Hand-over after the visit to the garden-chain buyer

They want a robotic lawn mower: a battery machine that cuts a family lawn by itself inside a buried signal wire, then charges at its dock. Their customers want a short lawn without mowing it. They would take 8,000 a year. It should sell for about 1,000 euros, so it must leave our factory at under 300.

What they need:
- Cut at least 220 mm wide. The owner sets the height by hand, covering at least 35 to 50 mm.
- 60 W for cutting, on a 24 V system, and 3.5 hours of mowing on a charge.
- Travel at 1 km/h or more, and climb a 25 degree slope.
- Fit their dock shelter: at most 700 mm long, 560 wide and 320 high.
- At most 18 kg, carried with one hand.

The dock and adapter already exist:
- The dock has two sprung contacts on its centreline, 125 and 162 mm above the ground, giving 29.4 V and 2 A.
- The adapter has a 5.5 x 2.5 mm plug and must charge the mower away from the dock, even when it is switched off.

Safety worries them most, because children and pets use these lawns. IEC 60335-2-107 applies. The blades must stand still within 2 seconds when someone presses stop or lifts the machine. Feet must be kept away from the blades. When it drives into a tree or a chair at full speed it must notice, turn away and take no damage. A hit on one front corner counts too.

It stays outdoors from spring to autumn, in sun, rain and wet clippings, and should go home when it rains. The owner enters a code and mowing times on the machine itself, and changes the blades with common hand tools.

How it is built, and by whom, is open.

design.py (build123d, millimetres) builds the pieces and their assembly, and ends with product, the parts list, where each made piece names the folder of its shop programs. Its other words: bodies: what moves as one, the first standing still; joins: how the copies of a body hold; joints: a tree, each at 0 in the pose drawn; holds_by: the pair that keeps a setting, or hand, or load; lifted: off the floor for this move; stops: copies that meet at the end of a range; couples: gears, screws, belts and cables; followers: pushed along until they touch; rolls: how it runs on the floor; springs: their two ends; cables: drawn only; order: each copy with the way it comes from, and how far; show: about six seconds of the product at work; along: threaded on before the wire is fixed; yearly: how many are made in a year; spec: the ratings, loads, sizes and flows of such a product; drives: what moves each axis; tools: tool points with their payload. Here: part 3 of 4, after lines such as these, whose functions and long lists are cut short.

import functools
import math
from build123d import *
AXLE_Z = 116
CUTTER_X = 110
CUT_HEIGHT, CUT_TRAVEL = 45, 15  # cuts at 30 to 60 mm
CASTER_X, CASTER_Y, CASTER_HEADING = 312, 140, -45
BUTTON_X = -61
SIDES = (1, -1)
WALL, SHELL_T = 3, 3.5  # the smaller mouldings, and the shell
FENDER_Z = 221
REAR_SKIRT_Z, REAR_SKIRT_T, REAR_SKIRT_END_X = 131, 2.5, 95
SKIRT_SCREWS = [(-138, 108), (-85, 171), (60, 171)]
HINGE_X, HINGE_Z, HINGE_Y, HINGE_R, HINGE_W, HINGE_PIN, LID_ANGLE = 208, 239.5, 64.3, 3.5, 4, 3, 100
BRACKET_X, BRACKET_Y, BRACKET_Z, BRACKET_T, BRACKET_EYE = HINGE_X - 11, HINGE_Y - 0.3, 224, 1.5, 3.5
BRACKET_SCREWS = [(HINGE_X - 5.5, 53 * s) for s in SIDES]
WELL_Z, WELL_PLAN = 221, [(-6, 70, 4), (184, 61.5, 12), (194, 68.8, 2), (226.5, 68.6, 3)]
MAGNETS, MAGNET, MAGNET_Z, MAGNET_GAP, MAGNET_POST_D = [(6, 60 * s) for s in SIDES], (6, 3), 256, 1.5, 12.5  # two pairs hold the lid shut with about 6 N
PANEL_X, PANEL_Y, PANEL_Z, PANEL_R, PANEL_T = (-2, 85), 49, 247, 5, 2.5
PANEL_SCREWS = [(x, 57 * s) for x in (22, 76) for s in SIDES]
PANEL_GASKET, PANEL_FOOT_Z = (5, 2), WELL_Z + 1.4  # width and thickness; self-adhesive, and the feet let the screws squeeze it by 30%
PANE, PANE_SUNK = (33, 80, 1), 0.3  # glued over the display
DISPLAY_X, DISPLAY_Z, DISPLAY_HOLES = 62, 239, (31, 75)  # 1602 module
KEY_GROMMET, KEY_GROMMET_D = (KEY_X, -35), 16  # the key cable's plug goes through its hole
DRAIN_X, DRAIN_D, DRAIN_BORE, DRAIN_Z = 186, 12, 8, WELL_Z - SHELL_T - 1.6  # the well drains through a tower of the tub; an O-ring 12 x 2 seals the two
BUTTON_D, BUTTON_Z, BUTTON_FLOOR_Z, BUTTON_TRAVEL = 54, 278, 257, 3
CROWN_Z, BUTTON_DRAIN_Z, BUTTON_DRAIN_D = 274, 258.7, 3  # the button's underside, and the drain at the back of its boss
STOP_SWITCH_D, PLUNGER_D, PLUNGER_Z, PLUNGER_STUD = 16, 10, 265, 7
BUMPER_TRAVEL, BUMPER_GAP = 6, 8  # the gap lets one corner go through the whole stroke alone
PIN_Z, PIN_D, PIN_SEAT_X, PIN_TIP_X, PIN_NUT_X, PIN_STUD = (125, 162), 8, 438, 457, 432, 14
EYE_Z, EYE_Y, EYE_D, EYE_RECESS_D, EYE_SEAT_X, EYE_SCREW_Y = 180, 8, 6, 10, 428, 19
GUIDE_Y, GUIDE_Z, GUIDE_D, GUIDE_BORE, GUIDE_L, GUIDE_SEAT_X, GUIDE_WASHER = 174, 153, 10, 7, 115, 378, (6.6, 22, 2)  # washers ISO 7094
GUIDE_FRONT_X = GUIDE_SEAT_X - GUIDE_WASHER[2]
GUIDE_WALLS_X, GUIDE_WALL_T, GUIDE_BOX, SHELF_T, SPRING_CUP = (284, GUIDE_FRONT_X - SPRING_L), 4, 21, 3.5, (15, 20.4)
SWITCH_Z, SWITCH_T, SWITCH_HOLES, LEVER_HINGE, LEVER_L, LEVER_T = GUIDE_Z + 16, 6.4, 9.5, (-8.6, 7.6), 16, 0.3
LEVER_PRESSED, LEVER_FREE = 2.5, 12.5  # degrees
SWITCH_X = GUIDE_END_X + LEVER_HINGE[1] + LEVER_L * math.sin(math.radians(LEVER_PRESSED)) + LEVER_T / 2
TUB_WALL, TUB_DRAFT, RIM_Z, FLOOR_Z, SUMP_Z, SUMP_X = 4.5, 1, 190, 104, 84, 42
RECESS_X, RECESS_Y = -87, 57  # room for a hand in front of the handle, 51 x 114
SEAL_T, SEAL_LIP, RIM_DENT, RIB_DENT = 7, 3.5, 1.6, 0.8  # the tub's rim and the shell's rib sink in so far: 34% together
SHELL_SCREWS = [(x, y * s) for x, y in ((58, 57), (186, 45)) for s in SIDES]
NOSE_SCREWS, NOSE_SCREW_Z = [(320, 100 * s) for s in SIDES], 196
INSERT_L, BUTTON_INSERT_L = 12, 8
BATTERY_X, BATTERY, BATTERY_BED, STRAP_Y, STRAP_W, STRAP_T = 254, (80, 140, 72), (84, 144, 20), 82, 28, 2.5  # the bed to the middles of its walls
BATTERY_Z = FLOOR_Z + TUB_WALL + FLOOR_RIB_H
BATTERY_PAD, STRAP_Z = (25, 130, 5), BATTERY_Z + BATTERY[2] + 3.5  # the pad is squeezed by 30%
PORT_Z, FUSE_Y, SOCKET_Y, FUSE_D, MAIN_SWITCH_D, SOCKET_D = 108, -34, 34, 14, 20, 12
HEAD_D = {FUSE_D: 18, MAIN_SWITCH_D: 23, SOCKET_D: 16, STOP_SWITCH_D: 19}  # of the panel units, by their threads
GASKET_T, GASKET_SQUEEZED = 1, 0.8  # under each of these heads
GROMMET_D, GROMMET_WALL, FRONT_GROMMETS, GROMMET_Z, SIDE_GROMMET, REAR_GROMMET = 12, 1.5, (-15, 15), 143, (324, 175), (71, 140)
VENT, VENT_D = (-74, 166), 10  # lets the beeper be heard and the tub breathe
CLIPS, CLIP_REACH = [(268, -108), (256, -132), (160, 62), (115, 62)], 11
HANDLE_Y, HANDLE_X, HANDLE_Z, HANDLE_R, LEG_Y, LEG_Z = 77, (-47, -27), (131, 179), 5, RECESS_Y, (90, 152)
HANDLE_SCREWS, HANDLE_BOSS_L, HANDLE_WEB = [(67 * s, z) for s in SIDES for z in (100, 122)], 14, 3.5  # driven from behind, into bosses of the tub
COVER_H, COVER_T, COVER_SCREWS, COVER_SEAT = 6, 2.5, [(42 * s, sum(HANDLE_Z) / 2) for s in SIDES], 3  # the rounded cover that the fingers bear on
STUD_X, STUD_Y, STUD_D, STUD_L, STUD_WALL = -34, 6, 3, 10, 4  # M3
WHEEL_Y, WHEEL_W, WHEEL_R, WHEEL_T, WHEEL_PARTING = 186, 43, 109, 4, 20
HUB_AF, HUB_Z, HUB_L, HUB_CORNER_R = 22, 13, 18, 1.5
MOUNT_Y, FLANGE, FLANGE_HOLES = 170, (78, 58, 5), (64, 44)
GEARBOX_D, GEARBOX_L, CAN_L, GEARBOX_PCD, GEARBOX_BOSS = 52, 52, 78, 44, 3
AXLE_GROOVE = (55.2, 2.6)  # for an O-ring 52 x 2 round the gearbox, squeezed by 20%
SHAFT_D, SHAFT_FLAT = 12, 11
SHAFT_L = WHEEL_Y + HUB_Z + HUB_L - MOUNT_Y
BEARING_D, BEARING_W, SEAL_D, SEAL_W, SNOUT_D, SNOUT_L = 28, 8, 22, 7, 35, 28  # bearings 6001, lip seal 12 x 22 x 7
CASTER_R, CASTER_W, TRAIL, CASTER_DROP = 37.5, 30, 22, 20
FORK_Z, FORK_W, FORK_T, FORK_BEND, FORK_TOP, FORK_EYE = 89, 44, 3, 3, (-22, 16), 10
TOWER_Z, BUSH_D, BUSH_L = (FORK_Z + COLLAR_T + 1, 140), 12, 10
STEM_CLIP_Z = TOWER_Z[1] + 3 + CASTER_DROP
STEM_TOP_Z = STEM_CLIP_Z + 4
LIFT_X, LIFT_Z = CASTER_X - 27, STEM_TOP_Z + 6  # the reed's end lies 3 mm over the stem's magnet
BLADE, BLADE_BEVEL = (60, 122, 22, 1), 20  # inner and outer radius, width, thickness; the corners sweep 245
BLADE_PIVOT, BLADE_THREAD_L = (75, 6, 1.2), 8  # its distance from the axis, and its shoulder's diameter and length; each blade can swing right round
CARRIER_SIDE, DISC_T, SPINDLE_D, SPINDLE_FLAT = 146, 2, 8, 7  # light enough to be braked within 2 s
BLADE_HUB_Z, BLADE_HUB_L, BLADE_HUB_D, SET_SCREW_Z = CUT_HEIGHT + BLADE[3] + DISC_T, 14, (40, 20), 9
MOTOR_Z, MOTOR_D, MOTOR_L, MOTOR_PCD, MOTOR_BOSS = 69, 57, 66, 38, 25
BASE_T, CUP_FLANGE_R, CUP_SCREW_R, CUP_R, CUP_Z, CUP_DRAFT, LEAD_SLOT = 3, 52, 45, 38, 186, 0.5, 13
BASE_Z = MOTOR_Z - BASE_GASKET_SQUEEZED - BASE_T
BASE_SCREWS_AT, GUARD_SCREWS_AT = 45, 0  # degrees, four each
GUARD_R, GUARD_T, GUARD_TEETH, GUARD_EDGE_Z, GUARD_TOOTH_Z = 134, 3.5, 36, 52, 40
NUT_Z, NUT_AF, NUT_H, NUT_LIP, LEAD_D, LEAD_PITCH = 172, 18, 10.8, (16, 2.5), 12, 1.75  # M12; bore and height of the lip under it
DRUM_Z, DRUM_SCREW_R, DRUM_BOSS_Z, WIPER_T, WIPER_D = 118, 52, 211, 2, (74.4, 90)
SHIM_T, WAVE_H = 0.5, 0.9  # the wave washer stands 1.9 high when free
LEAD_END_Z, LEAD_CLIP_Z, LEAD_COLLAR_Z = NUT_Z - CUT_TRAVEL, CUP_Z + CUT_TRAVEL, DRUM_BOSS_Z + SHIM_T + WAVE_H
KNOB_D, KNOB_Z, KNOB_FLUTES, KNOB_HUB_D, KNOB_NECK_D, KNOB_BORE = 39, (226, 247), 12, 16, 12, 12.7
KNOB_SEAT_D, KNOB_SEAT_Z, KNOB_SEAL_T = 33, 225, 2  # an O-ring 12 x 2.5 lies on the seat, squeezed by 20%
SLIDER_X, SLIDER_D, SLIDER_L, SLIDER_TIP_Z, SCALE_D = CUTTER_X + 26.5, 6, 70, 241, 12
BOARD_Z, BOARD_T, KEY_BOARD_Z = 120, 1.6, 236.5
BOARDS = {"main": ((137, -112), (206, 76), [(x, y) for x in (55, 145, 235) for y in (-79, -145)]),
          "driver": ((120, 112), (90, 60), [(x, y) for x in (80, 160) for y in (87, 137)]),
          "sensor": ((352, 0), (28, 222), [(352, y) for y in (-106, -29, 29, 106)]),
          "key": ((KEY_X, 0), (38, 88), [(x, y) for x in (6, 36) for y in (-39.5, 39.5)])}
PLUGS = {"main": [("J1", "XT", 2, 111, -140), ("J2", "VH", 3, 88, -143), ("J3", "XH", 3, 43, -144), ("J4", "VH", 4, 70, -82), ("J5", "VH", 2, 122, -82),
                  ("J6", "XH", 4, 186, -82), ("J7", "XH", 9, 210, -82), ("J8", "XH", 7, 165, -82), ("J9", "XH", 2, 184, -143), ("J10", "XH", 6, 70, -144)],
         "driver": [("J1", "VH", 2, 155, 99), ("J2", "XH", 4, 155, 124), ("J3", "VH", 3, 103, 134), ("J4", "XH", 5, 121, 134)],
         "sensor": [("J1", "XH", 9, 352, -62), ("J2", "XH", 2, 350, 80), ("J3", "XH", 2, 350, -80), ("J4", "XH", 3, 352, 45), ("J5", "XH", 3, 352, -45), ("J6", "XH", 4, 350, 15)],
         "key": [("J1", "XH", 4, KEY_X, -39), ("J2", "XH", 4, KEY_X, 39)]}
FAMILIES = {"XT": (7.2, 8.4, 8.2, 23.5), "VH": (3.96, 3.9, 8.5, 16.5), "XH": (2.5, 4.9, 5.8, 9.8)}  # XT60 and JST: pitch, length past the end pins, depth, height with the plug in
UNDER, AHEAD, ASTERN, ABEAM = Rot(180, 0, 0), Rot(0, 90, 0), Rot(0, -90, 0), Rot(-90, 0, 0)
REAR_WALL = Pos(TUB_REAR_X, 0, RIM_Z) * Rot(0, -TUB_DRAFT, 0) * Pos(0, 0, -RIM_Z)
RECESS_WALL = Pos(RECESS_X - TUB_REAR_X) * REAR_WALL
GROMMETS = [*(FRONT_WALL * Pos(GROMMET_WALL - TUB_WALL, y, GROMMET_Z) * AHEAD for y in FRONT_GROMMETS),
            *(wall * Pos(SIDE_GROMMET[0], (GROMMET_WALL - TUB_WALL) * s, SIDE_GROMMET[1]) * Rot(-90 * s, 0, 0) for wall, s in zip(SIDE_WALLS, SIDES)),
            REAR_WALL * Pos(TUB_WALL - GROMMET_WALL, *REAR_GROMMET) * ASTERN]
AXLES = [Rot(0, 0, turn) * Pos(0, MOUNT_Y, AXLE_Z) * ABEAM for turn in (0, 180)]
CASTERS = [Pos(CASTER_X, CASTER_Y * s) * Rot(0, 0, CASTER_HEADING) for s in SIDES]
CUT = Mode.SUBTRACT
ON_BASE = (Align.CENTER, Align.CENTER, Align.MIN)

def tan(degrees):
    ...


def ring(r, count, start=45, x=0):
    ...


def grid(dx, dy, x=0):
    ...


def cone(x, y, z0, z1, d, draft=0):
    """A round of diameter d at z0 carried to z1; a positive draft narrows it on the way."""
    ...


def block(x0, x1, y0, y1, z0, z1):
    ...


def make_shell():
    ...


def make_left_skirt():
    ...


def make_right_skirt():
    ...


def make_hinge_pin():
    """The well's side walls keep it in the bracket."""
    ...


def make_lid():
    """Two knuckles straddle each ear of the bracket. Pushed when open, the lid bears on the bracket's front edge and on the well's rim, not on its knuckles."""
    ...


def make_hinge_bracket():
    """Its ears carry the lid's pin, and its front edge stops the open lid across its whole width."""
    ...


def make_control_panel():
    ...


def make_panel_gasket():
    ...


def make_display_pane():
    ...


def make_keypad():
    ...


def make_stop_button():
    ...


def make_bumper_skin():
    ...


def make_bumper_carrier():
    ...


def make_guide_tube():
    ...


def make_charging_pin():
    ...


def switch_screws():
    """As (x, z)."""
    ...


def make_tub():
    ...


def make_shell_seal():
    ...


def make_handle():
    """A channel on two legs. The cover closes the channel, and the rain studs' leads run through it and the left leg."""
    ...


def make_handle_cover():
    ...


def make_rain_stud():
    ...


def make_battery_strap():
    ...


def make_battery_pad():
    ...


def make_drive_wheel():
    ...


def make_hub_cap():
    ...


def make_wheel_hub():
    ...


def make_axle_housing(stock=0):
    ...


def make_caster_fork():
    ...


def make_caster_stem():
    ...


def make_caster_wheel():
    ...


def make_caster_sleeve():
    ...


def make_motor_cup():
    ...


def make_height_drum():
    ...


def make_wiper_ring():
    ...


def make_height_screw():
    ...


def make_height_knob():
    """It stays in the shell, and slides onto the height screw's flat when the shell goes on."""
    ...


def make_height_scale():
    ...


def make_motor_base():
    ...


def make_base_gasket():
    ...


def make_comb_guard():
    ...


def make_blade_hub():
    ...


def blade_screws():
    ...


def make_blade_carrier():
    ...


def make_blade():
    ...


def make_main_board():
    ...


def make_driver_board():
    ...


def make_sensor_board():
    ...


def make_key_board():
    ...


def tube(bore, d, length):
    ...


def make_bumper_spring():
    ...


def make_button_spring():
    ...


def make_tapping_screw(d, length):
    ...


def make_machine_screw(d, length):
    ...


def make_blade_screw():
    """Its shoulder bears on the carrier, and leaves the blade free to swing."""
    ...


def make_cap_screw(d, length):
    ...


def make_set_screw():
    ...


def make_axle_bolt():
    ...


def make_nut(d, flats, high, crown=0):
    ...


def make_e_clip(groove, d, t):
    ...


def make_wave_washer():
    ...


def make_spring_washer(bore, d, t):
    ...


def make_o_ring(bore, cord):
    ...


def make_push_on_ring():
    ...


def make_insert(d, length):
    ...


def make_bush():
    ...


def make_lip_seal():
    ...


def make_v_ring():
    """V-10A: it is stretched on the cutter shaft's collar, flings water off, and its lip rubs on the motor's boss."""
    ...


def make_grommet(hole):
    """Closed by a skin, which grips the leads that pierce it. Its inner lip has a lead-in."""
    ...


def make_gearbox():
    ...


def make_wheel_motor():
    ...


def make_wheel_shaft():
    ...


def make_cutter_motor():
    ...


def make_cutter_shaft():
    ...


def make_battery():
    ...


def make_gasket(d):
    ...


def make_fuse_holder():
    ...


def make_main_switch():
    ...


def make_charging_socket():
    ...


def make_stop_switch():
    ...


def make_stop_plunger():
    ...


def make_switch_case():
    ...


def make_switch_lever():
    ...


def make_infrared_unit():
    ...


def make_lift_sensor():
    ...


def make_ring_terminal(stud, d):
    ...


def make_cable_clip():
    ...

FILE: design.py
def make_display_board():
    with BuildPart() as module:
        add([block(-18, 18, -40, 40, -1.6, 0), block(-3, 16, -6, 34, -11, -1.6)])  # with its I2C adapter
        add([cone(x, y, 0, -2, 2.5) for x, y in grid(*DISPLAY_HOLES)], mode=CUT)
    return module.part


def make_display_screen():
    with BuildPart() as screen:
        Box(24.3, 71.3, 7.6, align=ON_BASE)
        with Locations((0, 0, 7.6)):
            Box(16, 64.5, 1, mode=CUT)
    return screen.part


def make_connector(family, ways):
    pitch, ends, depth, high = FAMILIES[family]
    length = (ways - 1) * pitch + ends
    with BuildPart() as connector:
        Box(length, depth, high * 0.7, align=ON_BASE)
        Box(length - 1.4, depth - 1.6, high, align=ON_BASE)
        with Locations((0, 0.6 - depth / 2, high * 0.5)):
            Box(2.5, 1.2, high * 0.4, align=ON_BASE)  # the plug's key and latch
    return connector.part


def board_place(name):
    return Pos(*BOARDS[name][0], KEY_BOARD_Z if name == "key" else BOARD_Z)


def connectors(family, ways):
    """Board, reference and place of each connector of one size. Those of the key board hang under it."""
    return [(name, ref, Pos(x, y, KEY_BOARD_Z) * UNDER if name == "key" else Pos(x, y, BOARD_Z + BOARD_T))
            for name, plugs in PLUGS.items() for ref, kind, count, x, y in plugs if (kind, count) == (family, ways)]


CONNECTORS = {"Battery connector": ("XT", 2), "Power connector": ("VH", 2), "Motor connector": ("VH", 3), "Wheel connector": ("VH", 4), "Switch connector": ("XH", 2), "Three-way connector": ("XH", 3),
              "Bus connector": ("XH", 4), "Hall connector": ("XH", 5), "Pack connector": ("XH", 6), "Shell connector": ("XH", 7), "Sensor connector": ("XH", 9)}


def on(places, *moves):
    """Each place, carried on by each move."""
    return [place * move for place in places for move in moves]


def spots(points, z, turn=Location()):
    return [Pos(x, y, z) * turn for x, y in points]


CUTTER = Pos(CUTTER_X)
STEMS = [Pos(CASTER_X, CASTER_Y * s) for s in SIDES]
WHEELS = on(AXLES, Pos(0, 0, WHEEL_Y - MOUNT_Y))
CASTER_AXLES = on(CASTERS, Pos(-TRAIL, 0, CASTER_R) * ABEAM)
SWITCHES = [Plane((SWITCH_X, GUIDE_Y * s - SWITCH_T / 2, SWITCH_Z), x_dir=(0, 0, -1), z_dir=(0, 1, 0)).location for s in SIDES]
PORTS = [RECESS_WALL * Pos(0, y, PORT_Z) * ASTERN for y in (FUSE_Y, 0, SOCKET_Y)]
GUIDES = [Pos(GUIDE_SEAT_X, GUIDE_Y * s, GUIDE_Z) * ASTERN for s in SIDES]
LUG_SEATS = [Pos(PIN_NUT_X, 0, z) * ASTERN for z in PIN_Z]
STUDS = [REAR_WALL * Pos(STUD_X, STUD_Y * s, HANDLE_Z[1] + STUD_X * tan(1)) * Rot(0, -1, 0) for s in SIDES]
STUD_LUGS = [stud * Pos(0, 0, -STUD_WALL) * Rot(0, 0, 90 - 90 * s) * UNDER for stud, s in zip(STUDS, SIDES)]
STOP = Pos(BUTTON_X, 0, BUTTON_FLOOR_Z)
ON_GASKET = Pos(0, 0, GASKET_SQUEEZED)
PCB_SCREWS = [spot for name in ("main", "driver", "sensor") for spot in BOARDS[name][2]]

if __name__ == "__main__":
    screw_4x16, screw_4x13, screw_3x9 = make_tapping_screw(4.2, 16), make_tapping_screw(4.2, 13), make_tapping_screw(2.9, 9.5)
    screw_3x13, screw_3x8, screw_2x13, screw_2x6 = make_tapping_screw(2.9, 13), make_tapping_screw(2.9, 8), make_tapping_screw(2.2, 13), make_tapping_screw(2.2, 6.5)
    screw_m4, screw_m5, lock_m4, lock_m5 = make_machine_screw(4, 10), make_machine_screw(5, 16), make_spring_washer(4.6, 7.6, 0.9), make_spring_washer(5.6, 9.2, 1.2)
    wide_washer, inner_ring, outer_ring = tube(5.3, 15, 1), tube(SHAFT_D, 17.1, BEARING_W), tube(17.2, BEARING_D, BEARING_W)
    bearings = on(AXLES, Pos(0, 0, GEARBOX_BOSS), Pos(0, 0, GEARBOX_BOSS + BEARING_W))
    connector = {name: make_connector(*size) for name, size in CONNECTORS.items()}

    def copied(piece, places):
        return [place * piece for place in places]

    def plugged(name):
        return copied(connector[name], [place for _, _, place in connectors(*CONNECTORS[name])])

    assembly = Compound(children=[
        Location() * make_tub(),  # Tub-1
        Pos(0, 0, -RIM_DENT) * make_shell_seal(),  # Shell seal-1
        Location() * make_shell(),  # Shell-1
        *copied(tube(4.3, 9, 0.8), spots(SHELL_SCREWS, WELL_Z)),  # Shell washer
        *copied(screw_4x16, spots(SHELL_SCREWS, WELL_Z + 0.8)),  # Shell screw
        Pos(DRAIN_X, 0, (DRAIN_Z + WELL_Z - SHELL_T) / 2) * make_o_ring(DRAIN_D, 2),  # Drain seal-1
        Pos(*KEY_GROMMET, WELL_Z) * make_grommet(KEY_GROMMET_D),  # Panel grommet-1
        *copied(screw_4x16, spots(NOSE_SCREWS, NOSE_SCREW_Z - WALL, UNDER)),  # Nose screw
        Location() * make_left_skirt(),  # Left skirt-1
        Location() * make_right_skirt(),  # Right skirt-1
        *copied(screw_4x13, spots([(x, y * s) for s in SIDES for x, y in SKIRT_SCREWS], FENDER_Z - REAR_SKIRT_T, UNDER)),  # Skirt screw
        Location() * make_lid(),  # Lid-1
        *copied(tube(0, *MAGNET), spots(MAGNETS, MAGNET_Z + MAGNET_GAP)),  # Lid magnet
        *copied(tube(0, *MAGNET), spots(MAGNETS, MAGNET_Z - MAGNET[1])),  # Well magnet
        Location((HINGE_X, 0, HINGE_Z), (90, 0, 0)) * make_hinge_pin(),  # Hinge pin-1
        Location() * make_hinge_bracket(),  # Hinge bracket-1
        *copied(screw_3x13, spots(BRACKET_SCREWS, BRACKET_Z + BRACKET_T)),  # Bracket screw
        Location() * make_control_panel(),  # Control panel-1
        Pos(0, 0, WELL_Z) * make_panel_gasket(),  # Panel gasket-1
        Pos(DISPLAY_X, 0, PANEL_Z - PANE_SUNK) * make_display_pane(),  # Display pane-1
        *copied(screw_3x13, spots(PANEL_SCREWS, PANEL_FOOT_Z + PANEL_T)),  # Panel screw
        Location() * make_keypad(),  # Keypad-1
        board_place("key") * make_key_board(),  # Key board-1
        *copied(screw_3x8, spots(BOARDS["key"][2], KEY_BOARD_Z, UNDER)),  # Key board screw
        Pos(DISPLAY_X, 0, DISPLAY_Z) * make_display_board(),  # Display board-1
        Pos(DISPLAY_X, 0, DISPLAY_Z) * make_display_screen(),  # Display screen-1
        *copied(screw_2x6, spots(grid(*DISPLAY_HOLES, DISPLAY_X), DISPLAY_Z - BOARD_T, UNDER)),  # Display screw
        STOP * ON_GASKET * make_stop_switch(),  # Stop switch-1
        STOP * make_gasket(STOP_SWITCH_D),  # Stop switch gasket-1
        STOP * make_stop_plunger(),  # Stop switch plunger-1
        STOP * Pos(0, 0, -SHELL_T) * UNDER * make_nut(STOP_SWITCH_D, 19, 3),  # Stop switch nut-1
        STOP * make_button_spring(),  # Button spring-1
        Pos(BUTTON_X) * make_stop_button(),  # Stop button-1
        Pos(BUTTON_X, 0, PLUNGER_Z) * UNDER * make_insert(6, BUTTON_INSERT_L),  # Button insert-1
        REAR_WALL * make_handle(),  # Handle-1
        *copied(make_tapping_screw(4.8, 16), [REAR_WALL * Pos(-HANDLE_BOSS_L - HANDLE_WEB, y, z) * ASTERN for y, z in HANDLE_SCREWS]),  # Handle screw
        REAR_WALL * make_handle_cover(),  # Handle cover-1
        *copied(screw_3x13, [REAR_WALL * Pos(HANDLE_X[1] + COVER_SEAT, y, z) * AHEAD for y, z in COVER_SCREWS]),  # Cover screw
        *copied(make_rain_stud(), STUDS),  # Rain stud
        *copied(make_ring_terminal(STUD_D, 5.7), STUD_LUGS),  # Stud terminal
        *copied(make_nut(STUD_D, 5.5, 2.4, 1.6), on(STUD_LUGS, Pos(0, 0, 0.8))),  # Stud nut
        REAR_WALL * Pos(TUB_WALL, *VENT) * AHEAD * tube(0, VENT_D + 10, 0.3),  # Vent-1
        PORTS[0] * ON_GASKET * make_fuse_holder(),  # Fuse holder-1
        PORTS[0] * make_gasket(FUSE_D),  # Fuse holder gasket-1
        PORTS[0] * Pos(0, 0, -TUB_WALL) * UNDER * make_nut(FUSE_D, 17, 3),  # Fuse holder nut-1
        PORTS[1] * ON_GASKET * make_main_switch(),  # Main switch-1
        PORTS[1] * make_gasket(MAIN_SWITCH_D),  # Main switch gasket-1
        PORTS[1] * Pos(0, 0, -TUB_WALL) * UNDER * make_nut(MAIN_SWITCH_D, 24, 3),  # Main switch nut-1
        PORTS[2] * ON_GASKET * make_charging_socket(),  # Charging socket-1
        PORTS[2] * make_gasket(SOCKET_D),  # Charging socket gasket-1
        PORTS[2] * Pos(0, 0, -TUB_WALL) * UNDER * make_nut(SOCKET_D, 14, 3),  # Charging socket nut-1
        *copied(make_grommet(GROMMET_D), GROMMETS),  # Grommet
        Pos(BATTERY_X, 0, BATTERY_Z) * make_battery(),  # Battery-1
        Pos(BATTERY_X, 0, STRAP_Z - BATTERY_PAD[2]) * make_battery_pad(),  # Battery pad-1
        Pos(BATTERY_X, 0, STRAP_Z) * make_battery_strap(),  # Battery strap-1
        *copied(screw_4x13, spots([(BATTERY_X, STRAP_Y * s) for s in SIDES], STRAP_Z + STRAP_T)),  # Strap screw
        board_place("main") * make_main_board(),  # Main board-1
        board_place("driver") * make_driver_board(),  # Driver board-1
        board_place("sensor") * make_sensor_board(),  # Sensor board-1
        *copied(screw_3x9, spots(PCB_SCREWS, BOARD_Z + BOARD_T)),  # Board screw
        *plugged("Battery connector"),  # Battery connector
        *plugged("Power connector"),  # Power connector
        *plugged("Motor connector"),  # Motor connector
        *plugged("Wheel connector"),  # Wheel connector
        *plugged("Switch connector"),  # Switch connector
        *plugged("Three-way connector"),  # Three-way connector
        *plugged("Bus connector"),  # Bus connector
        *plugged("Hall connector"),  # Hall connector
        *plugged("Pack connector"),  # Pack connector
        *plugged("Shell connector"),  # Shell connector
        *plugged("Sensor connector"),  # Sensor connector
        *copied(make_cable_clip(), spots(CLIPS, BOARD_Z)),  # Cable clip
        *copied(screw_4x13, spots([(x, y + CLIP_REACH) for x, y in CLIPS], BOARD_Z + 2.4)),  # Clip screw
        *copied(make_axle_housing(), AXLES),  # Axle housing
        *copied(screw_4x16, on(AXLES, *spots(grid(*FLANGE_HOLES), FLANGE[2]))),  # Housing screw
        *copied(make_lip_seal(), on(AXLES, Pos(0, 0, GEARBOX_BOSS + 2 * BEARING_W + SEAL_W + 0.3) * UNDER)),  # Shaft seal
        *copied(outer_ring, bearings),  # Bearing outer ring
        *copied(inner_ring, bearings),  # Bearing inner ring
        *copied(make_gearbox(), AXLES),  # Gearbox
        *copied(make_wheel_motor(), AXLES),  # Wheel motor
        *copied(make_wheel_shaft(), AXLES),  # Wheel shaft
        *copied(make_o_ring(GEARBOX_D, 2), on(AXLES, Pos(0, 0, -AXLE_GROOVE[1] / 2))),  # Axle seal
        *copied(lock_m4, on(AXLES, *spots(ring(GEARBOX_PCD / 2, 4, 0), FLANGE[2]))),  # Gearbox lock washer
        *copied(make_cap_screw(4, 12), on(AXLES, *spots(ring(GEARBOX_PCD / 2, 4, 0), FLANGE[2] + 0.9))),  # Gearbox screw
        *copied(make_drive_wheel(), WHEELS),  # Drive wheel
        *copied(make_wheel_hub(), on(WHEELS, Pos(0, 0, HUB_Z))),  # Wheel hub
        *copied(wide_washer, on(WHEELS, Pos(0, 0, HUB_Z + HUB_L + 3))),  # Wheel washer
        *copied(lock_m5, on(WHEELS, Pos(0, 0, HUB_Z + HUB_L + 4))),  # Wheel lock washer
        *copied(screw_m5, on(WHEELS, Pos(0, 0, HUB_Z + HUB_L + 5.2))),  # Wheel screw
        *copied(make_hub_cap(), on(WHEELS, Pos(0, 0, WHEEL_W))),  # Hub cap
        *copied(make_bush(), on(STEMS, Pos(0, 0, TOWER_Z[0]) * UNDER, Pos(0, 0, TOWER_Z[1]))),  # Stem bush

        *copied(tube(10.5, 20, 2), on(STEMS, Pos(0, 0, TOWER_Z[1] + 1))),  # Stem washer
        *copied(make_caster_fork(), CASTERS),  # Caster fork
        *copied(make_caster_stem(), CASTERS),  # Caster stem
        *copied(make_e_clip(8, 16, 1), on(STEMS, Pos(0, 0, STEM_CLIP_Z) * Rot(0, 0, 180))),  # Stem clip
        *copied(tube(0, 8, 3), on(STEMS, Pos(0, 0, STEM_TOP_Z))),  # Stem magnet
        *copied(make_caster_wheel(), CASTER_AXLES),  # Caster wheel
        *copied(make_caster_sleeve(), CASTER_AXLES),  # Caster sleeve
        *copied(make_axle_bolt(), on(CASTER_AXLES, Pos(0, 0, FORK_W / 2))),  # Caster bolt
        *copied(make_nut(6, 10, 5.2, 1.8), on(CASTER_AXLES, Pos(0, 0, -FORK_W / 2) * UNDER)),  # Caster nut
        *copied(make_lift_sensor(), spots([(LIFT_X, CASTER_Y * s) for s in SIDES], LIFT_Z)),  # Lift sensor
        *copied(screw_3x13, spots([(LIFT_X, CASTER_Y * s) for s in SIDES], LIFT_Z + 6)),  # Lift sensor screw
        *copied(make_switch_case(), SWITCHES),  # Bumper switch
        *copied(make_switch_lever(), SWITCHES),  # Switch lever
        *copied(screw_2x13, [Pos(x, (GUIDE_Y + SWITCH_T / 2) * s, z) * Rot(-90 * s, 0, 0) for s in SIDES for x, z in switch_screws()]),  # Switch screw
        Location() * make_bumper_carrier(),  # Bumper carrier-1
        Location() * make_bumper_skin(),  # Bumper skin-1
        *copied(make_insert(6, INSERT_L), GUIDES),  # Guide insert
        *copied(make_guide_tube(), on(GUIDES, Pos(0, 0, GUIDE_WASHER[2]))),  # Guide tube
        *copied(tube(*GUIDE_WASHER), on(GUIDES, Location(), Pos(0, 0, GUIDE_WASHER[2] + GUIDE_L))),  # Guide washer
        *copied(make_cap_screw(6, 130), on(GUIDES, Pos(0, 0, 2 * GUIDE_WASHER[2] + GUIDE_L))),  # Guide screw
        *copied(make_bumper_spring(), on(GUIDES, Pos(0, 0, GUIDE_WASHER[2]))),  # Bumper spring
        *copied(make_charging_pin(), [Pos(PIN_SEAT_X, 0, z) * AHEAD for z in PIN_Z]),  # Charging pin
        *copied(make_ring_terminal(5, 9), LUG_SEATS),  # Ring terminal
        *copied(make_nut(5, 8, 4.7, 1.5), on(LUG_SEATS, Pos(0, 0, 0.8))),  # Pin nut
        Pos(EYE_SEAT_X, 0, EYE_Z) * AHEAD * make_infrared_unit(),  # Infrared unit-1
        *copied(screw_3x9, [Pos(EYE_SEAT_X - 2.5, EYE_SCREW_Y * s, EYE_Z) * ASTERN for s in SIDES]),  # Infrared screw
        Pos(CUTTER_X, 0, DRUM_Z - WIPER_T) * make_wiper_ring(),  # Wiper ring-1
        CUTTER * make_height_drum(),  # Height drum-1
        *copied(screw_4x13, spots(ring(DRUM_SCREW_R, 4, 45, CUTTER_X), DRUM_Z + WALL)),  # Drum screw
        CUTTER * make_height_screw(),  # Height screw-1
        Pos(CUTTER_X, 0, DRUM_BOSS_Z) * tube(12.1, 18, SHIM_T),  # Shim-1
        Pos(CUTTER_X, 0, DRUM_BOSS_Z + SHIM_T) * make_wave_washer(),  # Wave washer-1
        Pos(CUTTER_X, 0, LEAD_CLIP_Z + 0.05) * make_e_clip(10, 20, 1.2),  # Height screw clip-1
        Pos(CUTTER_X, 0, LEAD_END_Z) * UNDER * wide_washer,  # End washer-1
        Pos(CUTTER_X, 0, LEAD_END_Z - 1) * UNDER * lock_m5,  # End lock washer-1
        Pos(CUTTER_X, 0, LEAD_END_Z - 2.2) * UNDER * make_machine_screw(5, 10),  # End screw-1
        CUTTER * make_height_knob(),  # Height knob-1
        Pos(CUTTER_X, 0, KNOB_SEAT_Z + KNOB_SEAL_T / 2) * make_o_ring(KNOB_NECK_D, 2.5),  # Knob seal-1
        Pos(CUTTER_X, 0, KNOB_SEAT_Z - SHELL_T - 0.02) * UNDER * make_push_on_ring(),  # Knob retainer-1
        Pos(SLIDER_X) * make_height_scale(),  # Height scale-1
        CUTTER * make_motor_cup(),  # Motor cup-1
        Pos(CUTTER_X, 0, NUT_Z) * make_nut(LEAD_D, NUT_AF, NUT_H),  # Height nut-1
        Pos(SLIDER_X, 0, SLIDER_TIP_Z - SLIDER_L) * tube(0, SLIDER_D, SLIDER_L),  # Height slider-1
        Pos(CUTTER_X, 0, BASE_Z) * make_motor_base(),  # Motor base-1
        Pos(CUTTER_X, 0, BASE_Z + BASE_T) * make_base_gasket(),  # Base gasket-1
        Pos(CUTTER_X, 0, MOTOR_Z) * make_cutter_motor(),  # Cutter motor-1
        Pos(CUTTER_X, 0, MOTOR_Z) * make_cutter_shaft(),  # Cutter shaft-1
        *copied(lock_m4, spots(ring(MOTOR_PCD / 2, 4, 0, CUTTER_X), BASE_Z, UNDER)),  # Motor lock washer
        *copied(screw_m4, spots(ring(MOTOR_PCD / 2, 4, 0, CUTTER_X), BASE_Z - 0.9, UNDER)),  # Motor screw
        *copied(screw_4x13, spots(ring(CUP_SCREW_R, 4, BASE_SCREWS_AT, CUTTER_X), BASE_Z, UNDER)),  # Base screw
        CUTTER * make_comb_guard(),  # Comb guard-1
        *copied(screw_4x16, spots(ring(CUP_SCREW_R, 4, GUARD_SCREWS_AT, CUTTER_X), BASE_Z - GUARD_T, UNDER)),  # Guard screw
        Pos(CUTTER_X, 0, BLADE_HUB_Z + BLADE_HUB_L) * make_v_ring(),  # Cutter seal-1
        Pos(CUTTER_X, 0, BLADE_HUB_Z) * make_blade_hub(),  # Blade hub-1
        Pos(CUTTER_X + SPINDLE_FLAT - SPINDLE_D / 2 + 6, 0, BLADE_HUB_Z + SET_SCREW_Z) * AHEAD * make_set_screw(),  # Set screw-1
        Pos(CUTTER_X, 0, CUT_HEIGHT + BLADE[3]) * make_blade_carrier(),  # Blade carrier-1
        Pos(CUTTER_X, 0, CUT_HEIGHT) * tube(4.3, 12, 1),  # Carrier washer-1
        Pos(CUTTER_X, 0, CUT_HEIGHT) * UNDER * lock_m4,  # Carrier lock washer-1
        Pos(CUTTER_X, 0, CUT_HEIGHT - 0.9) * UNDER * screw_m4,  # Carrier screw-1
        *copied(make_blade(), [Pos(CUTTER_X, 0, CUT_HEIGHT) * Rot(0, 0, 45 + 90 * k) for k in range(4)]),  # Blade
        *copied(make_blade_screw(), on([CUTTER], *spots(blade_screws(), CUT_HEIGHT + BLADE[3] - BLADE_PIVOT[2], UNDER))),  # Blade screw
        *copied(make_nut(4, 7, 3.2, 1.8), on([CUTTER], *spots(blade_screws(), BLADE_HUB_Z))),  # Blade nut
    ])


def each(name, *numbers):
    """Copies of a piece: all up to one number, or from the first to the second."""
    return [f"{name}-{k}" for k in range(numbers[0] if len(numbers) > 1 else 1, numbers[-1] + 1)]


def made(name, material, finish, **more):
    return {name: {"folder": name.lower().replace(" ", "_"), "material": material, "finish": finish, **more}}


def bought(what, *names, **more):
    return {name: {"bought": what, **more} for name in names}


def thread(male, d, pitch, start, end):
    return {"male": male, "d": d, "pitch": pitch, "from": start, "to": end}


def panel_set(what, name, d, grams):
    return {**bought(what, name, material="PA6", finish="black plastic", grams=grams, threads=[thread(True, d, 1, [0, 0, 0], [0, 0, -12])]),
            **bought(f"flat sealing washer, EPDM, {d} x {HEAD_D[d]} x {GASKET_T}", name + " gasket", material="rubber EPDM", finish="black rubber", grams=0.12),
            **bought(f"panel nut M{d} x 1", name + " nut", material="brass", finish="nickel", threads=[thread(False, d, 1, [0, 0, 0], [0, 0, 3])])}


def put(copies, way=(0, 0, 1), travel=40):
    return {"put": [copies] if isinstance(copies, str) else copies, "from": list(way), "travel": travel}


def group(name, *steps):
    first = steps[0]
    return {"group": name, "steps": [{"put": [first] if isinstance(first, str) else first}, *steps[1:]]}


def board_connectors(board):
    return [f"{name}-{k + 1}" for name, size in CONNECTORS.items() for k, (owner, _, _) in enumerate(connectors(*size)) if owner == board]


def run(body, d, *corners):
    """A cable's way through corner points, with bends of a little over three diameters."""
    points = [Vector(*corner) for corner in corners]
    ways = [(b - a).normalized() for a, b in zip(points, points[1:])]
    through = [(points[0], ways[0])]
    for corner, come, go in zip(points[1:], ways, ways[1:]):
        reach = 3.3 * d * tan(come.get_angle(go) / 2)
        through += [(corner - come * reach, come), (corner + go * reach, go)]
    through.append((points[-1], ways[-1]))
    kept = [spot for k, spot in enumerate(through) if k == 0 or (spot[0] - through[k - 1][0]).length > 0.3]
    return [[body, [round(v, 2) for v in point], [round(v, 3) for v in way]] for point, way in kept]


def cable(d, colour, *ways):
    """ways: corner points on the frame, or (body, corner points) for each stretch."""
    stretches = ways if isinstance(ways[0][0], str) else [("frame", ways)]
    return {"d": d, "finish": colour + " plastic", "through": [spot for body, corners in stretches for spot in run(body, d, *corners)]}


def plug(board, ref, z, pin=0):
    """The last two corners of a cable that comes in at height z and drops into a connector."""
    family, x, y = next((f, x, y) for r, f, _, x, y in PLUGS[board] if r == ref)
    return (x + pin, y, z), (x + pin, y, BOARD_Z + BOARD_T + FAMILIES[family][3])


def in_handle(*corners):
    return [tuple((REAR_WALL * Pos(*corner)).position) for corner in corners]


DOWN, FORE, AFT = (0, 0, -1), (1, 0, 0), (-1, 0, 0)
IN_REAR, OUT_REAR = (1, 0, round(tan(TUB_DRAFT), 4)), (-1, 0, -round(tan(TUB_DRAFT), 4))
SIDE_WAYS = [(0, s, -round(tan(TUB_DRAFT), 4)) for s in SIDES]
STUD_WAY = (-round(tan(TUB_DRAFT + 1), 4), 0, 1)
CASTER_WAY = (round(-math.sin(math.radians(CASTER_HEADING)), 4), round(math.cos(math.radians(CASTER_HEADING)), 4), 0)
HANDS = (("left", 1, 1), ("right", 2, -1))
GEARMOTOR = "planetary gear motor 52 mm, brushed, 24 V, 104:1, 30 rpm, 6.3 N m, 1.5 A"
CUTTER_MOTOR = "brushless motor 57 mm with Hall sensors and two 608 bearings, 24 V, 60 W, 3200 rpm, peak 0.4 N m"
BEARING = "sealed ball bearing 6001-2RS, 12 x 28 x 8"
STOP_SWITCH = "push switch 16 mm with an M6 stud for its button, normally closed, stroke 4 mm, 24 V 3 A, IP65"
MICROSWITCH = "sealed lever microswitch 20 x 10, IP67, 24 V 3 A"
SOLD_AS = {"XT": ("XT60", 30, "yellow plastic", 3.5), "VH": ("JST VH", 10, "white plastic", 0.9), "XH": ("JST XH", 3, "white plastic", 0.2)}  # name, amperes, finish, grams a way
DISPLAY = "LCD module 1602 with I2C adapter, 80 x 36, 5 V"
CLIP_Z, BATTERY_SIDE, LEADS_X, LOOP_Z = BOARD_Z + 4.2, BATTERY[1] / 2, BATTERY_X - 26, SUMP_Z + 16
SUPPLY_WAY = [(LEADS_X, BATTERY_SIDE, 150), (LEADS_X, 88, 150), (180, 62, CLIP_Z), (100, 62, CLIP_Z), (76, 75, 130), (40, 75, 150), (-35, 40, 150)]  # from the pack to the rear
MINUS_RISE, MINUS_Z = 6, 162  # the minus lead lies over the plus lead and its clips, and from the switch on under it
KNOB_TURN = round(CUT_TRAVEL / LEAD_PITCH * 360, 1)

product = {
    "name": "Robotic lawn mower",
    "yearly": 8000,
    "pieces": {
        **made("Tub", "ABS", "black plastic"), **made("Shell", "ASA", "white plastic"),
        **made("Shell seal", "foam", "grey rubber"), **made("Battery pad", "foam", "black rubber"), **made("Panel gasket", "foam", "black rubber"),  # closed-cell EPDM sponge
        **made("Left skirt", "ASA", "white plastic"), **made("Right skirt", "ASA", "white plastic"), **made("Lid", "PC", "#15181a plastic"),
        **made("Hinge bracket", "stainless steel 304", "stainless steel"), **made("Hinge pin", "stainless steel 304", "stainless steel"),
        **made("Control panel", "ABS", "dark grey plastic"), **made("Keypad", "silicone", "light grey rubber"), **made("Stop button", "ASA", "#8e2420 plastic"),
        **made("Display pane", "PC", "clear"), **made("Handle", "PA6-GF30", "black plastic"), **made("Handle cover", "PA6-GF30", "black plastic"), **made("Battery strap", "galvanised steel DX51D", "zinc steel"),
        **made("Rain stud", "stainless steel 304", "stainless steel", threads=[thread(True, STUD_D, 0.5, [0, 0, -STUD_L], [0, 0, -2])]),
        **made("Main board", "FR4", "green"), **made("Driver board", "FR4", "green"), **made("Sensor board", "FR4", "green"), **made("Key board", "FR4", "green"),
        **made("Axle housing", "aluminium A380", "aluminium"), **made("Drive wheel", "PA6-GF30", "black plastic"), **made("Wheel hub", "sintered stainless steel", "stainless steel"),
        **made("Hub cap", "PP", "#dcdcd8 plastic"), **made("Caster fork", "structural steel S355", "zinc steel"), **made("Caster stem", "stainless steel 304", "stainless steel", set=True),
        **made("Caster wheel", "PA6", "#2a2a30 plastic"), **made("Caster sleeve", "stainless steel 304", "stainless steel"), **made("Guide tube", "stainless steel 304", "stainless steel"),
        **made("Bumper carrier", "ABS", "black plastic"), **made("Bumper skin", "rubber EPDM", "#2b2b2b rubber"),
        **made("Bumper spring", "stainless steel 304", "stainless steel"), **made("Button spring", "stainless steel 304", "stainless steel"),
        **made("Charging pin", "brass C260", "brass", threads=[thread(True, 5, 0.8, [0, 0, -PIN_STUD], [0, 0, -2])]),
        **made("Wiper ring", "rubber EPDM", "black rubber"), **made("Base gasket", "rubber EPDM", "black rubber"),
        **made("Height drum", "PA6-GF30", "black plastic"), **made("Motor cup", "PA6-GF30", "black plastic"),
        **made("Height screw", "stainless steel 303", "stainless steel", threads=[thread(True, LEAD_D, LEAD_PITCH, [0, 0, LEAD_END_Z], [0, 0, LEAD_CLIP_Z - 1])]),
        **made("Height knob", "PA6-GF30", "dark grey plastic"), **made("Height scale", "PC", "clear"), **made("Motor base", "galvanised steel DX51D", "zinc steel"),
        **made("Comb guard", "PP", "black plastic"), **made("Blade hub", "aluminium 6061-T6", "aluminium"), **made("Blade carrier", "steel DC01", "zinc steel"),
        **made("Blade", "stainless steel 420", "stainless steel"),
        **bought("TAPPING 4.2x16", "Shell screw", "Nose screw", "Housing screw", "Guard screw"), **bought("TAPPING 4.8x16", "Handle screw"),
        **bought("TAPPING 4.2x13", "Skirt screw", "Strap screw", "Clip screw", "Drum screw", "Base screw"),
        **bought("TAPPING 2.9x9.5", "Board screw", "Infrared screw"), **bought("TAPPING 2.9x13", "Lift sensor screw", "Panel screw", "Bracket screw", "Cover screw"),
        **bought("TAPPING 2.9x8", "Key board screw"), **bought("TAPPING 2.2x13", "Switch screw"), **bought("TAPPING 2.2x6.5", "Display screw"),
        **bought("ISO7045 M5x16", "Wheel screw"), **bought("ISO7045 M5x10", "End screw"),
        **bought("ISO7045 M4x10", "Motor screw", "Carrier screw"),
        **bought("shoulder screw M4 x 8 for mower blades, shoulder 6 x 1.2, head 10, cross recess", "Blade screw", material="zinc steel", finish="zinc steel", grams=2.2,
                 threads=[thread(True, 4, 0.7, [0, 0, -BLADE_PIVOT[2] - BLADE_THREAD_L], [0, 0, -BLADE_PIVOT[2] - 1])]),
        **bought("ISO4762 M4x12", "Gearbox screw"), **bought("ISO4762 M6x130", "Guide screw"), **bought("ISO4017 M6x55", "Caster bolt"),
        **bought("ISO4026 M4x6", "Set screw"),  # this one and the guide screws come with a locking patch
        **bought("ISO7040 M6", "Caster nut"), **bought("ISO7040 M5", "Pin nut"), **bought("ISO10511 M4", "Blade nut"), **bought("ISO10511 M3", "Stud nut"), **bought("ISO4032 M12", "Height nut"),
        **bought("INSERT M6x12", "Guide insert"), **bought("INSERT M6x8", "Button insert"), **bought("ISO2338 6x70", "Height slider"),
        **bought("DIN6799 8", "Stem clip"), **bought("DIN6799 10", "Height screw clip"), **bought("NYLON M10", "Stem washer"),
        **bought("NYLON M4", "Shell washer"), **bought("MAGNET 8x3", "Stem magnet"), **bought("MAGNET 6x3", "Lid magnet", "Well magnet"),
        **bought("ORING 52x2", "Axle seal"), **bought("ORING 12x2.5", "Knob seal"), **bought("ORING 12x2", "Drain seal"),
        **bought("spring lock washer M4, DIN 127 B, 4.1 x 7.6 x 0.9", "Gearbox lock washer", "Motor lock washer", "Carrier lock washer", material="zinc steel", finish="zinc steel", grams=0.19),
        **bought("spring lock washer M5, DIN 127 B, 5.1 x 9.2 x 1.2", "Wheel lock washer", "End lock washer", material="zinc steel", finish="zinc steel", grams=0.36),
        **bought("push-on retaining clip for a 12 mm shaft, 25 x 0.3", "Knob retainer", material="stainless spring steel 301", finish="stainless steel", grams=0.9, flexible=True),
        **bought("self-adhesive acoustic vent 20 mm, ePTFE membrane, IP67", "Vent", material="PET", finish="white plastic", grams=0.1, flexible=True),
        **bought(BEARING, "Bearing outer ring", material="bearing steel 100Cr6", finish="steel", grams=15), **bought(BEARING, "Bearing inner ring", material="bearing steel 100Cr6", finish="steel", grams=7),
        **bought("wave spring washer for bearing 625, 15.6 x 12.8 x 0.2, 20 N", "Wave washer", material="spring steel", finish="bright steel", grams=0.1, flexible=True),
        **bought("shim ring DIN 988 12 x 18 x 0.5", "Shim", material="stainless steel 304", finish="stainless steel", grams=0.55),
        **bought("large washer ISO7093 M5, 15 x 1", "Wheel washer", "End washer", material="stainless steel 304", finish="stainless steel", grams=1.2),
        **bought("large washer ISO7093 M4, 12 x 1", "Carrier washer", material="stainless steel 304", finish="stainless steel", grams=0.8),
        **bought("extra large washer ISO 7094 M6, 22 x 2", "Guide washer", material="stainless steel 304", finish="stainless steel", grams=5.5),
        **bought("V-ring shaft seal V-10A, nbr", "Cutter seal", material="rubber", finish="black rubber", grams=0.6),
        **bought("flanged plain bush 10 x 12 x 10, flange 18, plastic", "Stem bush", material="acetal (POM)", finish="dark grey plastic", grams=0.7),
        **bought("rotary shaft seal 12 x 22 x 7, type AS, nbr", "Shaft seal", material="rubber", finish="black rubber", grams=4.1),
        **bought("rubber grommet, blind, for a 12 mm hole, 12 x 8, 1.5 mm panel", "Grommet", material="rubber", finish="black rubber", grams=0.96, flexible=True),
        **bought("rubber grommet, blind, for a 16 mm hole, 16 x 12, 1.5 mm panel", "Panel grommet", material="rubber", finish="black rubber", grams=1.5, flexible=True),
        **bought("nylon P-clip 6 mm, 10 wide, M4", "Cable clip", material="PA6", finish="white plastic", grams=0.7),
        **bought("crimp ring terminal M5, 0.5-1.5 mm2", "Ring terminal", material="copper", finish="tin", grams=0.9),
        **bought("crimp ring terminal M3, 0.5-1.5 mm2", "Stud terminal", material="copper", finish="tin", grams=0.5),
        **bought(GEARMOTOR, "Gearbox", material="steel and zinc", finish="steel", grams=620, threads=[thread(False, 4, 0.7, [x, y, 0], [x, y, -10]) for x, y in ring(GEARBOX_PCD / 2, 4, 0)]),
        **bought(GEARMOTOR, "Wheel motor", material="zinc steel", finish="grey zinc steel", grams=640),
        **bought(GEARMOTOR, "Wheel shaft", material="steel C45", finish="steel", grams=48, threads=[thread(False, 5, 0.8, [0, 0, SHAFT_L], [0, 0, SHAFT_L - 14])]),
        **bought(CUTTER_MOTOR, "Cutter motor", material="steel and aluminium", finish="black paint", grams=800, threads=[thread(False, 4, 0.7, [x, y, 0], [x, y, 8]) for x, y in ring(MOTOR_PCD / 2, 4, 0)]),
        **bought(CUTTER_MOTOR, "Cutter shaft", material="stainless steel 420", finish="steel", grams=26, threads=[thread(False, 4, 0.7, [0, 0, CUT_HEIGHT + 1.4 - MOTOR_Z], [0, 0, CUT_HEIGHT + 13.4 - MOTOR_Z])]),
        **bought("lithium-ion battery pack 24 V 14 Ah, 7S4P 18650 of 3.5 Ah, with protection board, charging lead and thermistor", "Battery", material="cells in a PVC sleeve", finish="blue plastic", grams=1700),
        **panel_set("sealed panel fuse holder with fuse 5 x 30, 20 A 250 V", "Fuse holder", FUSE_D, 14),
        **panel_set("sealed round rocker switch M20, on-off, 24 V 25 A", "Main switch", MAIN_SWITCH_D, 9),
        **panel_set("sealed DC panel socket 5.5 x 2.5, M12, 30 V 5 A", "Charging socket", SOCKET_D, 4),
        **panel_set(STOP_SWITCH, "Stop switch", STOP_SWITCH_D, 8),
        **bought(STOP_SWITCH, "Stop switch plunger", material="acetal (POM)", finish="black plastic", grams=2, threads=[thread(True, 6, 1, [0, 0, PLUNGER_Z - BUTTON_FLOOR_Z], [0, 0, PLUNGER_Z - BUTTON_FLOOR_Z + PLUNGER_STUD])]),
        **bought(MICROSWITCH, "Bumper switch", material="PBT", finish="black plastic", grams=1.6), **bought(MICROSWITCH, "Switch lever", material="stainless steel 301", finish="stainless steel", grams=0.15),
        **bought("infrared obstacle sensor, emitter and receiver, 5 V 20 mA", "Infrared unit", material="ABS", finish="black plastic", grams=6),
        **bought("flat-pack reed sensor, 5 V 0.5 A", "Lift sensor", material="PBT", finish="black plastic", grams=3),
        **bought(DISPLAY, "Display board", material="glass-filled epoxy board", finish="green", grams=14), **bought(DISPLAY, "Display screen", material="glass and steel", finish="blue, lit", grams=23),
        **{name: {"bought": f"{SOLD_AS[family][0]} header with its keyed plug, {ways} ways, {SOLD_AS[family][1]} A", "material": "PA6", "finish": SOLD_AS[family][2], "grams": ways * SOLD_AS[family][3]}
           for name, (family, ways) in CONNECTORS.items()},
    },
    "bodies": {
        "frame": ["Tub-1"],
        **{f"{hand} wheel": [*(f"{name}-{k}" for name in ("Wheel shaft", "Drive wheel", "Wheel hub", "Wheel washer", "Wheel lock washer", "Wheel screw", "Hub cap")), *each("Bearing inner ring", 2 * k - 1, 2 * k)] for hand, k, _ in HANDS},
        **{f"{hand} caster": [f"{name}-{k}" for name in ("Caster fork", "Caster stem", "Stem clip", "Stem magnet", "Caster sleeve", "Caster bolt", "Caster nut")] for hand, k, _ in HANDS},
        **{f"{hand} caster wheel": [f"Caster wheel-{k}"] for hand, k, _ in HANDS},
        "carriage": ["Motor cup-1", "Height nut-1", "Height slider-1", "Motor base-1", "Base gasket-1", "Cutter motor-1", "Comb guard-1", *(copy for name in ("Motor lock washer", "Motor screw", "Base screw", "Guard screw") for copy in each(name, 4))],
        "cutter": ["Cutter shaft-1", "Cutter seal-1", "Blade hub-1", "Set screw-1", "Blade carrier-1", "Carrier washer-1", "Carrier lock washer-1", "Carrier screw-1", *each("Blade screw", 4), *each("Blade nut", 4)],
        **{f"blade {k}": [f"Blade-{k}"] for k in range(1, 5)},
        "knob": ["Height screw-1", "Height screw clip-1", "End washer-1", "End lock washer-1", "End screw-1", "Height knob-1", "Knob retainer-1"],
        "bumper": ["Bumper carrier-1", "Bumper skin-1", "Infrared unit-1", *each("Guide washer", 4),
                   *(copy for name in ("Guide insert", "Guide tube", "Guide screw", "Charging pin", "Ring terminal", "Pin nut", "Infrared screw") for copy in each(name, 2))],
        "lid": ["Lid-1", "Hinge pin-1", *each("Lid magnet", 2)],
        "stop button": ["Stop button-1", "Button insert-1", "Stop switch plunger-1"],
        **{f"lever {k}": [f"Switch lever-{k}"] for k in (1, 2)},
    },
    "joins": [
        *([copy, "Tub-1", "press"] for copy in each("Stem bush", 4)),
        *(["Bumper carrier-1", copy, "press"] for copy in each("Guide insert", 2)),  # knurled, and pressed in warm
        ["Lid-1", "Hinge pin-1", "snap"], ["Left skirt-1", "Tub-1", "snap"], ["Right skirt-1", "Tub-1", "snap"], ["Cutter seal-1", "Cutter shaft-1", "press"],
        *([f"{name} magnet-{k}", seat, "glue"] for name, seat in (("Lid", "Lid-1"), ("Well", "Shell-1")) for k in (1, 2)), ["Display pane-1", "Control panel-1", "glue"], ["Panel gasket-1", "Shell-1", "glue"],
        *([f"{a}-{k}", f"{b}-{k}", how] for k in (1, 2) for a, b, how in (("Shaft seal", "Axle housing", "press"), ("Wheel hub", "Drive wheel", "press"), ("Hub cap", "Drive wheel", "snap"),
                                                                          ("Caster stem", "Caster fork", "stake"), ("Stem magnet", "Caster stem", "glue"))),
        *([f"Bearing inner ring-{k}", f"Wheel shaft-{(k + 1) // 2}", "press"] for k in range(1, 5)),
        *([f"Bearing outer ring-{k}", f"Axle housing-{(k + 1) // 2}", "press"] for k in range(1, 5)),
        *([copy, f"{board.title()} board-1", "solder"] for board in BOARDS for copy in board_connectors(board)),
        ["Bumper skin-1", "Bumper carrier-1", "glue"], ["Height scale-1", "Shell-1", "glue"], ["Vent-1", "Tub-1", "glue"], ["Battery pad-1", "Battery strap-1", "glue"],
        ["Motor cup-1", "Height nut-1", "overmould"], ["Motor cup-1", "Height slider-1", "overmould"],
        ["Knob retainer-1", "Height knob-1", "clamp"], ["Stop button-1", "Button insert-1", "overmould"],
    ],
    "joints": [
        *({"name": f"{hand} wheel", "type": "hinge", "on": "frame", "moves": f"{hand} wheel", "at": [0, WHEEL_Y * s, AXLE_Z], "axis": [0, 1, 0]} for hand, _, s in HANDS),
        {"name": "knob", "type": "hinge", "on": "frame", "moves": "knob", "at": [CUTTER_X, 0, DRUM_BOSS_Z], "axis": [0, 0, 1], "range": [-KNOB_TURN, KNOB_TURN], "holds_by": ["Wave washer-1", "Height screw-1"]},
        {"name": "cut height", "type": "slide", "on": "frame", "moves": "carriage", "at": [CUTTER_X, 0, DRUM_Z], "axis": [0, 0, 1], "range": [-CUT_TRAVEL, CUT_TRAVEL]},
        {"name": "cutter", "type": "hinge", "on": "carriage", "moves": "cutter", "at": [CUTTER_X, 0, MOTOR_Z], "axis": [0, 0, -1]},  # this way round, drag tightens the carrier's screw
        *({"name": f"blade {k}", "type": "hinge", "on": "cutter", "moves": f"blade {k}", "at": [CUTTER_X + x, y, CUT_HEIGHT], "axis": [0, 0, 1]} for k, (x, y) in enumerate(blade_screws(), 1)),
        *({"name": f"{hand} caster", "type": "turn-slide", "on": "frame", "moves": f"{hand} caster", "at": [CASTER_X, CASTER_Y * s, TOWER_Z[0]], "axis": [0, 0, 1], "range": [-CASTER_DROP, 0],
           "lifted": True, "holds_by": "load"} for hand, _, s in HANDS),
        *({"name": f"{hand} caster wheel", "type": "hinge", "on": f"{hand} caster", "moves": f"{hand} caster wheel", "at": list(CASTER_AXLES[k - 1].position), "axis": list(CASTER_WAY)} for hand, k, _ in HANDS),
        {"name": "bumper", "type": "slide", "on": "frame", "moves": "bumper", "at": [sum(GUIDE_WALLS_X) / 2, 0, GUIDE_Z], "axis": [-1, 0, 0], "range": [0, BUMPER_TRAVEL]},
        {"name": "lid", "type": "hinge", "on": "frame", "moves": "lid", "at": [HINGE_X, 0, HINGE_Z], "axis": [0, 1, 0], "range": [0, LID_ANGLE], "holds_by": "hand"},  # magnets keep it shut, and its weight open past the upright
        {"name": "stop button", "type": "slide", "on": "frame", "moves": "stop button", "at": [BUTTON_X, 0, BUTTON_FLOOR_Z], "axis": [0, 0, -1], "range": [0, BUTTON_TRAVEL]},
        *({"name": f"lever {k + 1}", "type": "hinge", "on": "frame", "moves": f"lever {k + 1}", "at": list((place * Pos(*LEVER_HINGE, SWITCH_T / 2)).position), "axis": [0, 1, 0],
           "range": [0, LEVER_FREE - LEVER_PRESSED]} for k, place in enumerate(SWITCHES)),
    ],
    "stops": [
        {"joint": "cut height", "at": -CUT_TRAVEL, "between": ["Height nut-1", "End washer-1"]}, {"joint": "cut height", "at": CUT_TRAVEL, "between": ["Motor cup-1", "Height screw clip-1"]},
        {"joint": "bumper", "at": 0, "between": ["Guide washer-2", "Tub-1"]}, {"joint": "bumper", "at": BUMPER_TRAVEL, "between": ["Guide washer-1", "Tub-1"]},
        {"joint": "lid", "at": 0, "between": ["Lid-1", "Shell-1"]}, {"joint": "lid", "at": LID_ANGLE, "between": ["Lid-1", "Hinge bracket-1"]},
        {"joint": "stop button", "at": BUTTON_TRAVEL, "between": ["Stop button-1", "Shell-1"]},
        *({"joint": f"{hand} caster.slide", "at": -CASTER_DROP, "between": [f"Stem clip-{k}", f"Stem washer-{k}"]} for hand, k, _ in HANDS),
        *({"joint": f"{hand} caster.slide", "at": 0, "between": [f"Caster stem-{k}", f"Stem bush-{2 * k - 1}"]} for hand, k, _ in HANDS),
    ],
    "couples": [{"follows": "cut height", "drive": "knob", "ratio": -LEAD_PITCH / 360, "between": ["Height nut-1", "Height screw-1"]}],
    "followers": [{"joint": f"lever {k}", "between": [f"Switch lever-{k}", f"Guide washer-{2 * k}"], "toward": 1} for k in (1, 2)],
    "springs": [*({"copy": f"Bumper spring-{k}", "from": ["frame", [GUIDE_WALLS_X[1], GUIDE_Y * s, GUIDE_Z]], "to": ["bumper", [GUIDE_FRONT_X, GUIDE_Y * s, GUIDE_Z]]} for _, k, s in HANDS),
                {"copy": "Button spring-1", "from": ["frame", [BUTTON_X, 0, BUTTON_FLOOR_Z]], "to": ["stop button", [BUTTON_X, 0, CROWN_Z]]}],
    "drives": [*({"joint": f"{hand} wheel", "by": [f"Gearbox-{k}", f"Wheel shaft-{k}"], "rated": 6.3, "peak": 12, "speed": 170, "brake": False} for hand, k, _ in HANDS),
               {"joint": "cutter", "by": ["Cutter motor-1", "Cutter shaft-1"], "rated": 0.18, "peak": 0.4, "speed": 19200, "brake": False}],
    "tools": [{"on": "Blade carrier-1", "at": [CUTTER_X, 0, CUT_HEIGHT], "payload_kg": 0}],
    "rolls": {"along": [1, 0, 0], "wheels": [[f"{hand} wheel", f"Drive wheel-{k}"] for hand, k, _ in HANDS]},
    # Rails:
    #   +BAT    24 V (29.4 V full), 6.1 A, 11.1 A at the peak: battery, 20 A fuse, 25 A main switch, main board J1 (30 A), all in 2.5 mm2.
    #   +MOT    +BAT through the 30 A relay K1, which closes once the capacitors are charged through a resistor. The controller reads this rail, and so finds a welded contact.
    #           Fuses of 7 A part it into +WHEEL (5.8 A at the peak) and +CUT (5 A).
    #   +LOGIC  +BAT through a 1 A fuse: the 5 V converter, and the stop switch (J8), which carries the coil current of both relays.
    #           STOP so cuts all three motors, and a latch keeps them cut until the controller is started anew.
    #   +5V     0.3 A: step-down converter U1. It feeds the driver board's logic too, which so brakes the cutter with K1 open.
    #   CHARGE  29.4 V 2 A, from the nose pins (J2) or the socket (J3), through a diode, a switch that the controller can open and a 3 A fuse, to the pack's own charging lead (J10).
    #           It meets no other rail, so the switched-off mower is dead and still charges. The controller sees both inlets.
    # Loads and inputs:
    #   wheel motors, 1.5 A, limited to 2.9 A: bridges U3 and U4, main board J4. Their shunts show the controller a blocked or lifted wheel, and it stops within a second.
    #           Relay K2 shorts both motors when it drops: on STOP, switched off, or with a flat battery.
    #   cutter motor, 3 A, limited to 5 A, and to 6.7 A in its windings while it brakes: driver board J3 (phases) and J4 (Hall sensors); that board is fed from J5 and ruled from J6.
    #   tilt sensor: an accelerometer and gyroscope chip on the main board.
    #   bumper switches (J2, J3), lift sensors (J4, J5), infrared unit (J6) and both wire coils: sensor board, each on its own line to main board J7.
    #   keys and display: key board J1 to main board J8, key board J2 to the display. Rain studs: J9. Battery thermistor: J10.
    # Both supply leads leave the pack's left end and run as a taped pair to J1, so that their fields cancel at the compass.
    # The shell's two leads share one plug, and hang in loops that let the shell lie beside the tub.
    "cables": [
        cable(3.4, "red", *SUPPLY_WAY, (RECESS_X + 30, FUSE_Y - 3, 150), (RECESS_X + 30, FUSE_Y - 3, PORT_Z + 2)),
        cable(3.4, "red", (RECESS_X + 33.6, FUSE_Y + 3, PORT_Z), (RECESS_X + 48, FUSE_Y + 3, PORT_Z), (RECESS_X + 48, -3.5, PORT_Z), (RECESS_X + 22.6, -3.5, PORT_Z)),
        cable(3.4, "red", (RECESS_X + 20.5, 3.5, PORT_Z + 2), (RECESS_X + 20.5, 3.5, 166), (20, -120, 166), *plug("main", "J1", 166, -3.6)),
        cable(3.4, "black", *((x, y, z + MINUS_RISE) for x, y, z in SUPPLY_WAY), (-51, -18, MINUS_Z), (20, -120, MINUS_Z), (96, -131, MINUS_Z), *plug("main", "J1", MINUS_Z, 3.6)),
        cable(3, "yellow", (LEADS_X + 6, -BATTERY_SIDE, 171), (LEADS_X + 6, -116, 171), (90, -126, 171), *plug("main", "J10", 171)),
        cable(4, "black", (RECESS_X + 18.5, SOCKET_Y, PORT_Z + 2), (RECESS_X + 18.5, SOCKET_Y, 171), (10, -135, 171), *plug("main", "J3", 171)),
        cable(4, "red", (0, -34, AXLE_Z + 16), (0, -14, AXLE_Z + 16), (26, -14, 152), (38, -82, 152), *plug("main", "J4", 152, -4)),
        cable(4, "red", (0, 34, AXLE_Z + 16), (0, 12, AXLE_Z + 16), (18, -2, 160), (32, -82, 160), *plug("main", "J4", 160, 4)),
        cable(4, "red", *plug("main", "J5", 156)[::-1], (165, -66, 156), (165, 70, 156), *plug("driver", "J1", 156)),
        cable(3, "white", *plug("main", "J6", 150)[::-1], (205, -62, 150), (205, 100, 150), *plug("driver", "J2", 150)),
        cable(4, "black", ("carriage", [(CUTTER_X - 3, 18, MOTOR_Z + MOTOR_L), (CUTTER_X - 3, 18, NUT_Z + 1), (CUTTER_X - 3, 48, NUT_Z + 1)]),
              ("frame", [(103, 112, 200), (103, 134, 200), plug("driver", "J3", 0)[1]])),
        cable(3, "grey", ("carriage", [(CUTTER_X + 3, 18, MOTOR_Z + MOTOR_L), (CUTTER_X + 3, 18, NUT_Z + 1), (CUTTER_X + 3, 48, NUT_Z + 1)]),
              ("frame", [(121, 112, 200), (121, 134, 200), plug("driver", "J4", 0)[1]])),
        cable(4, "white", *plug("main", "J7", 150)[::-1], (234, -108, 150), (252, -108, CLIP_Z), (292, -108, CLIP_Z), (304, -72, 136), (330, -62, 152), *plug("sensor", "J1", 152)),
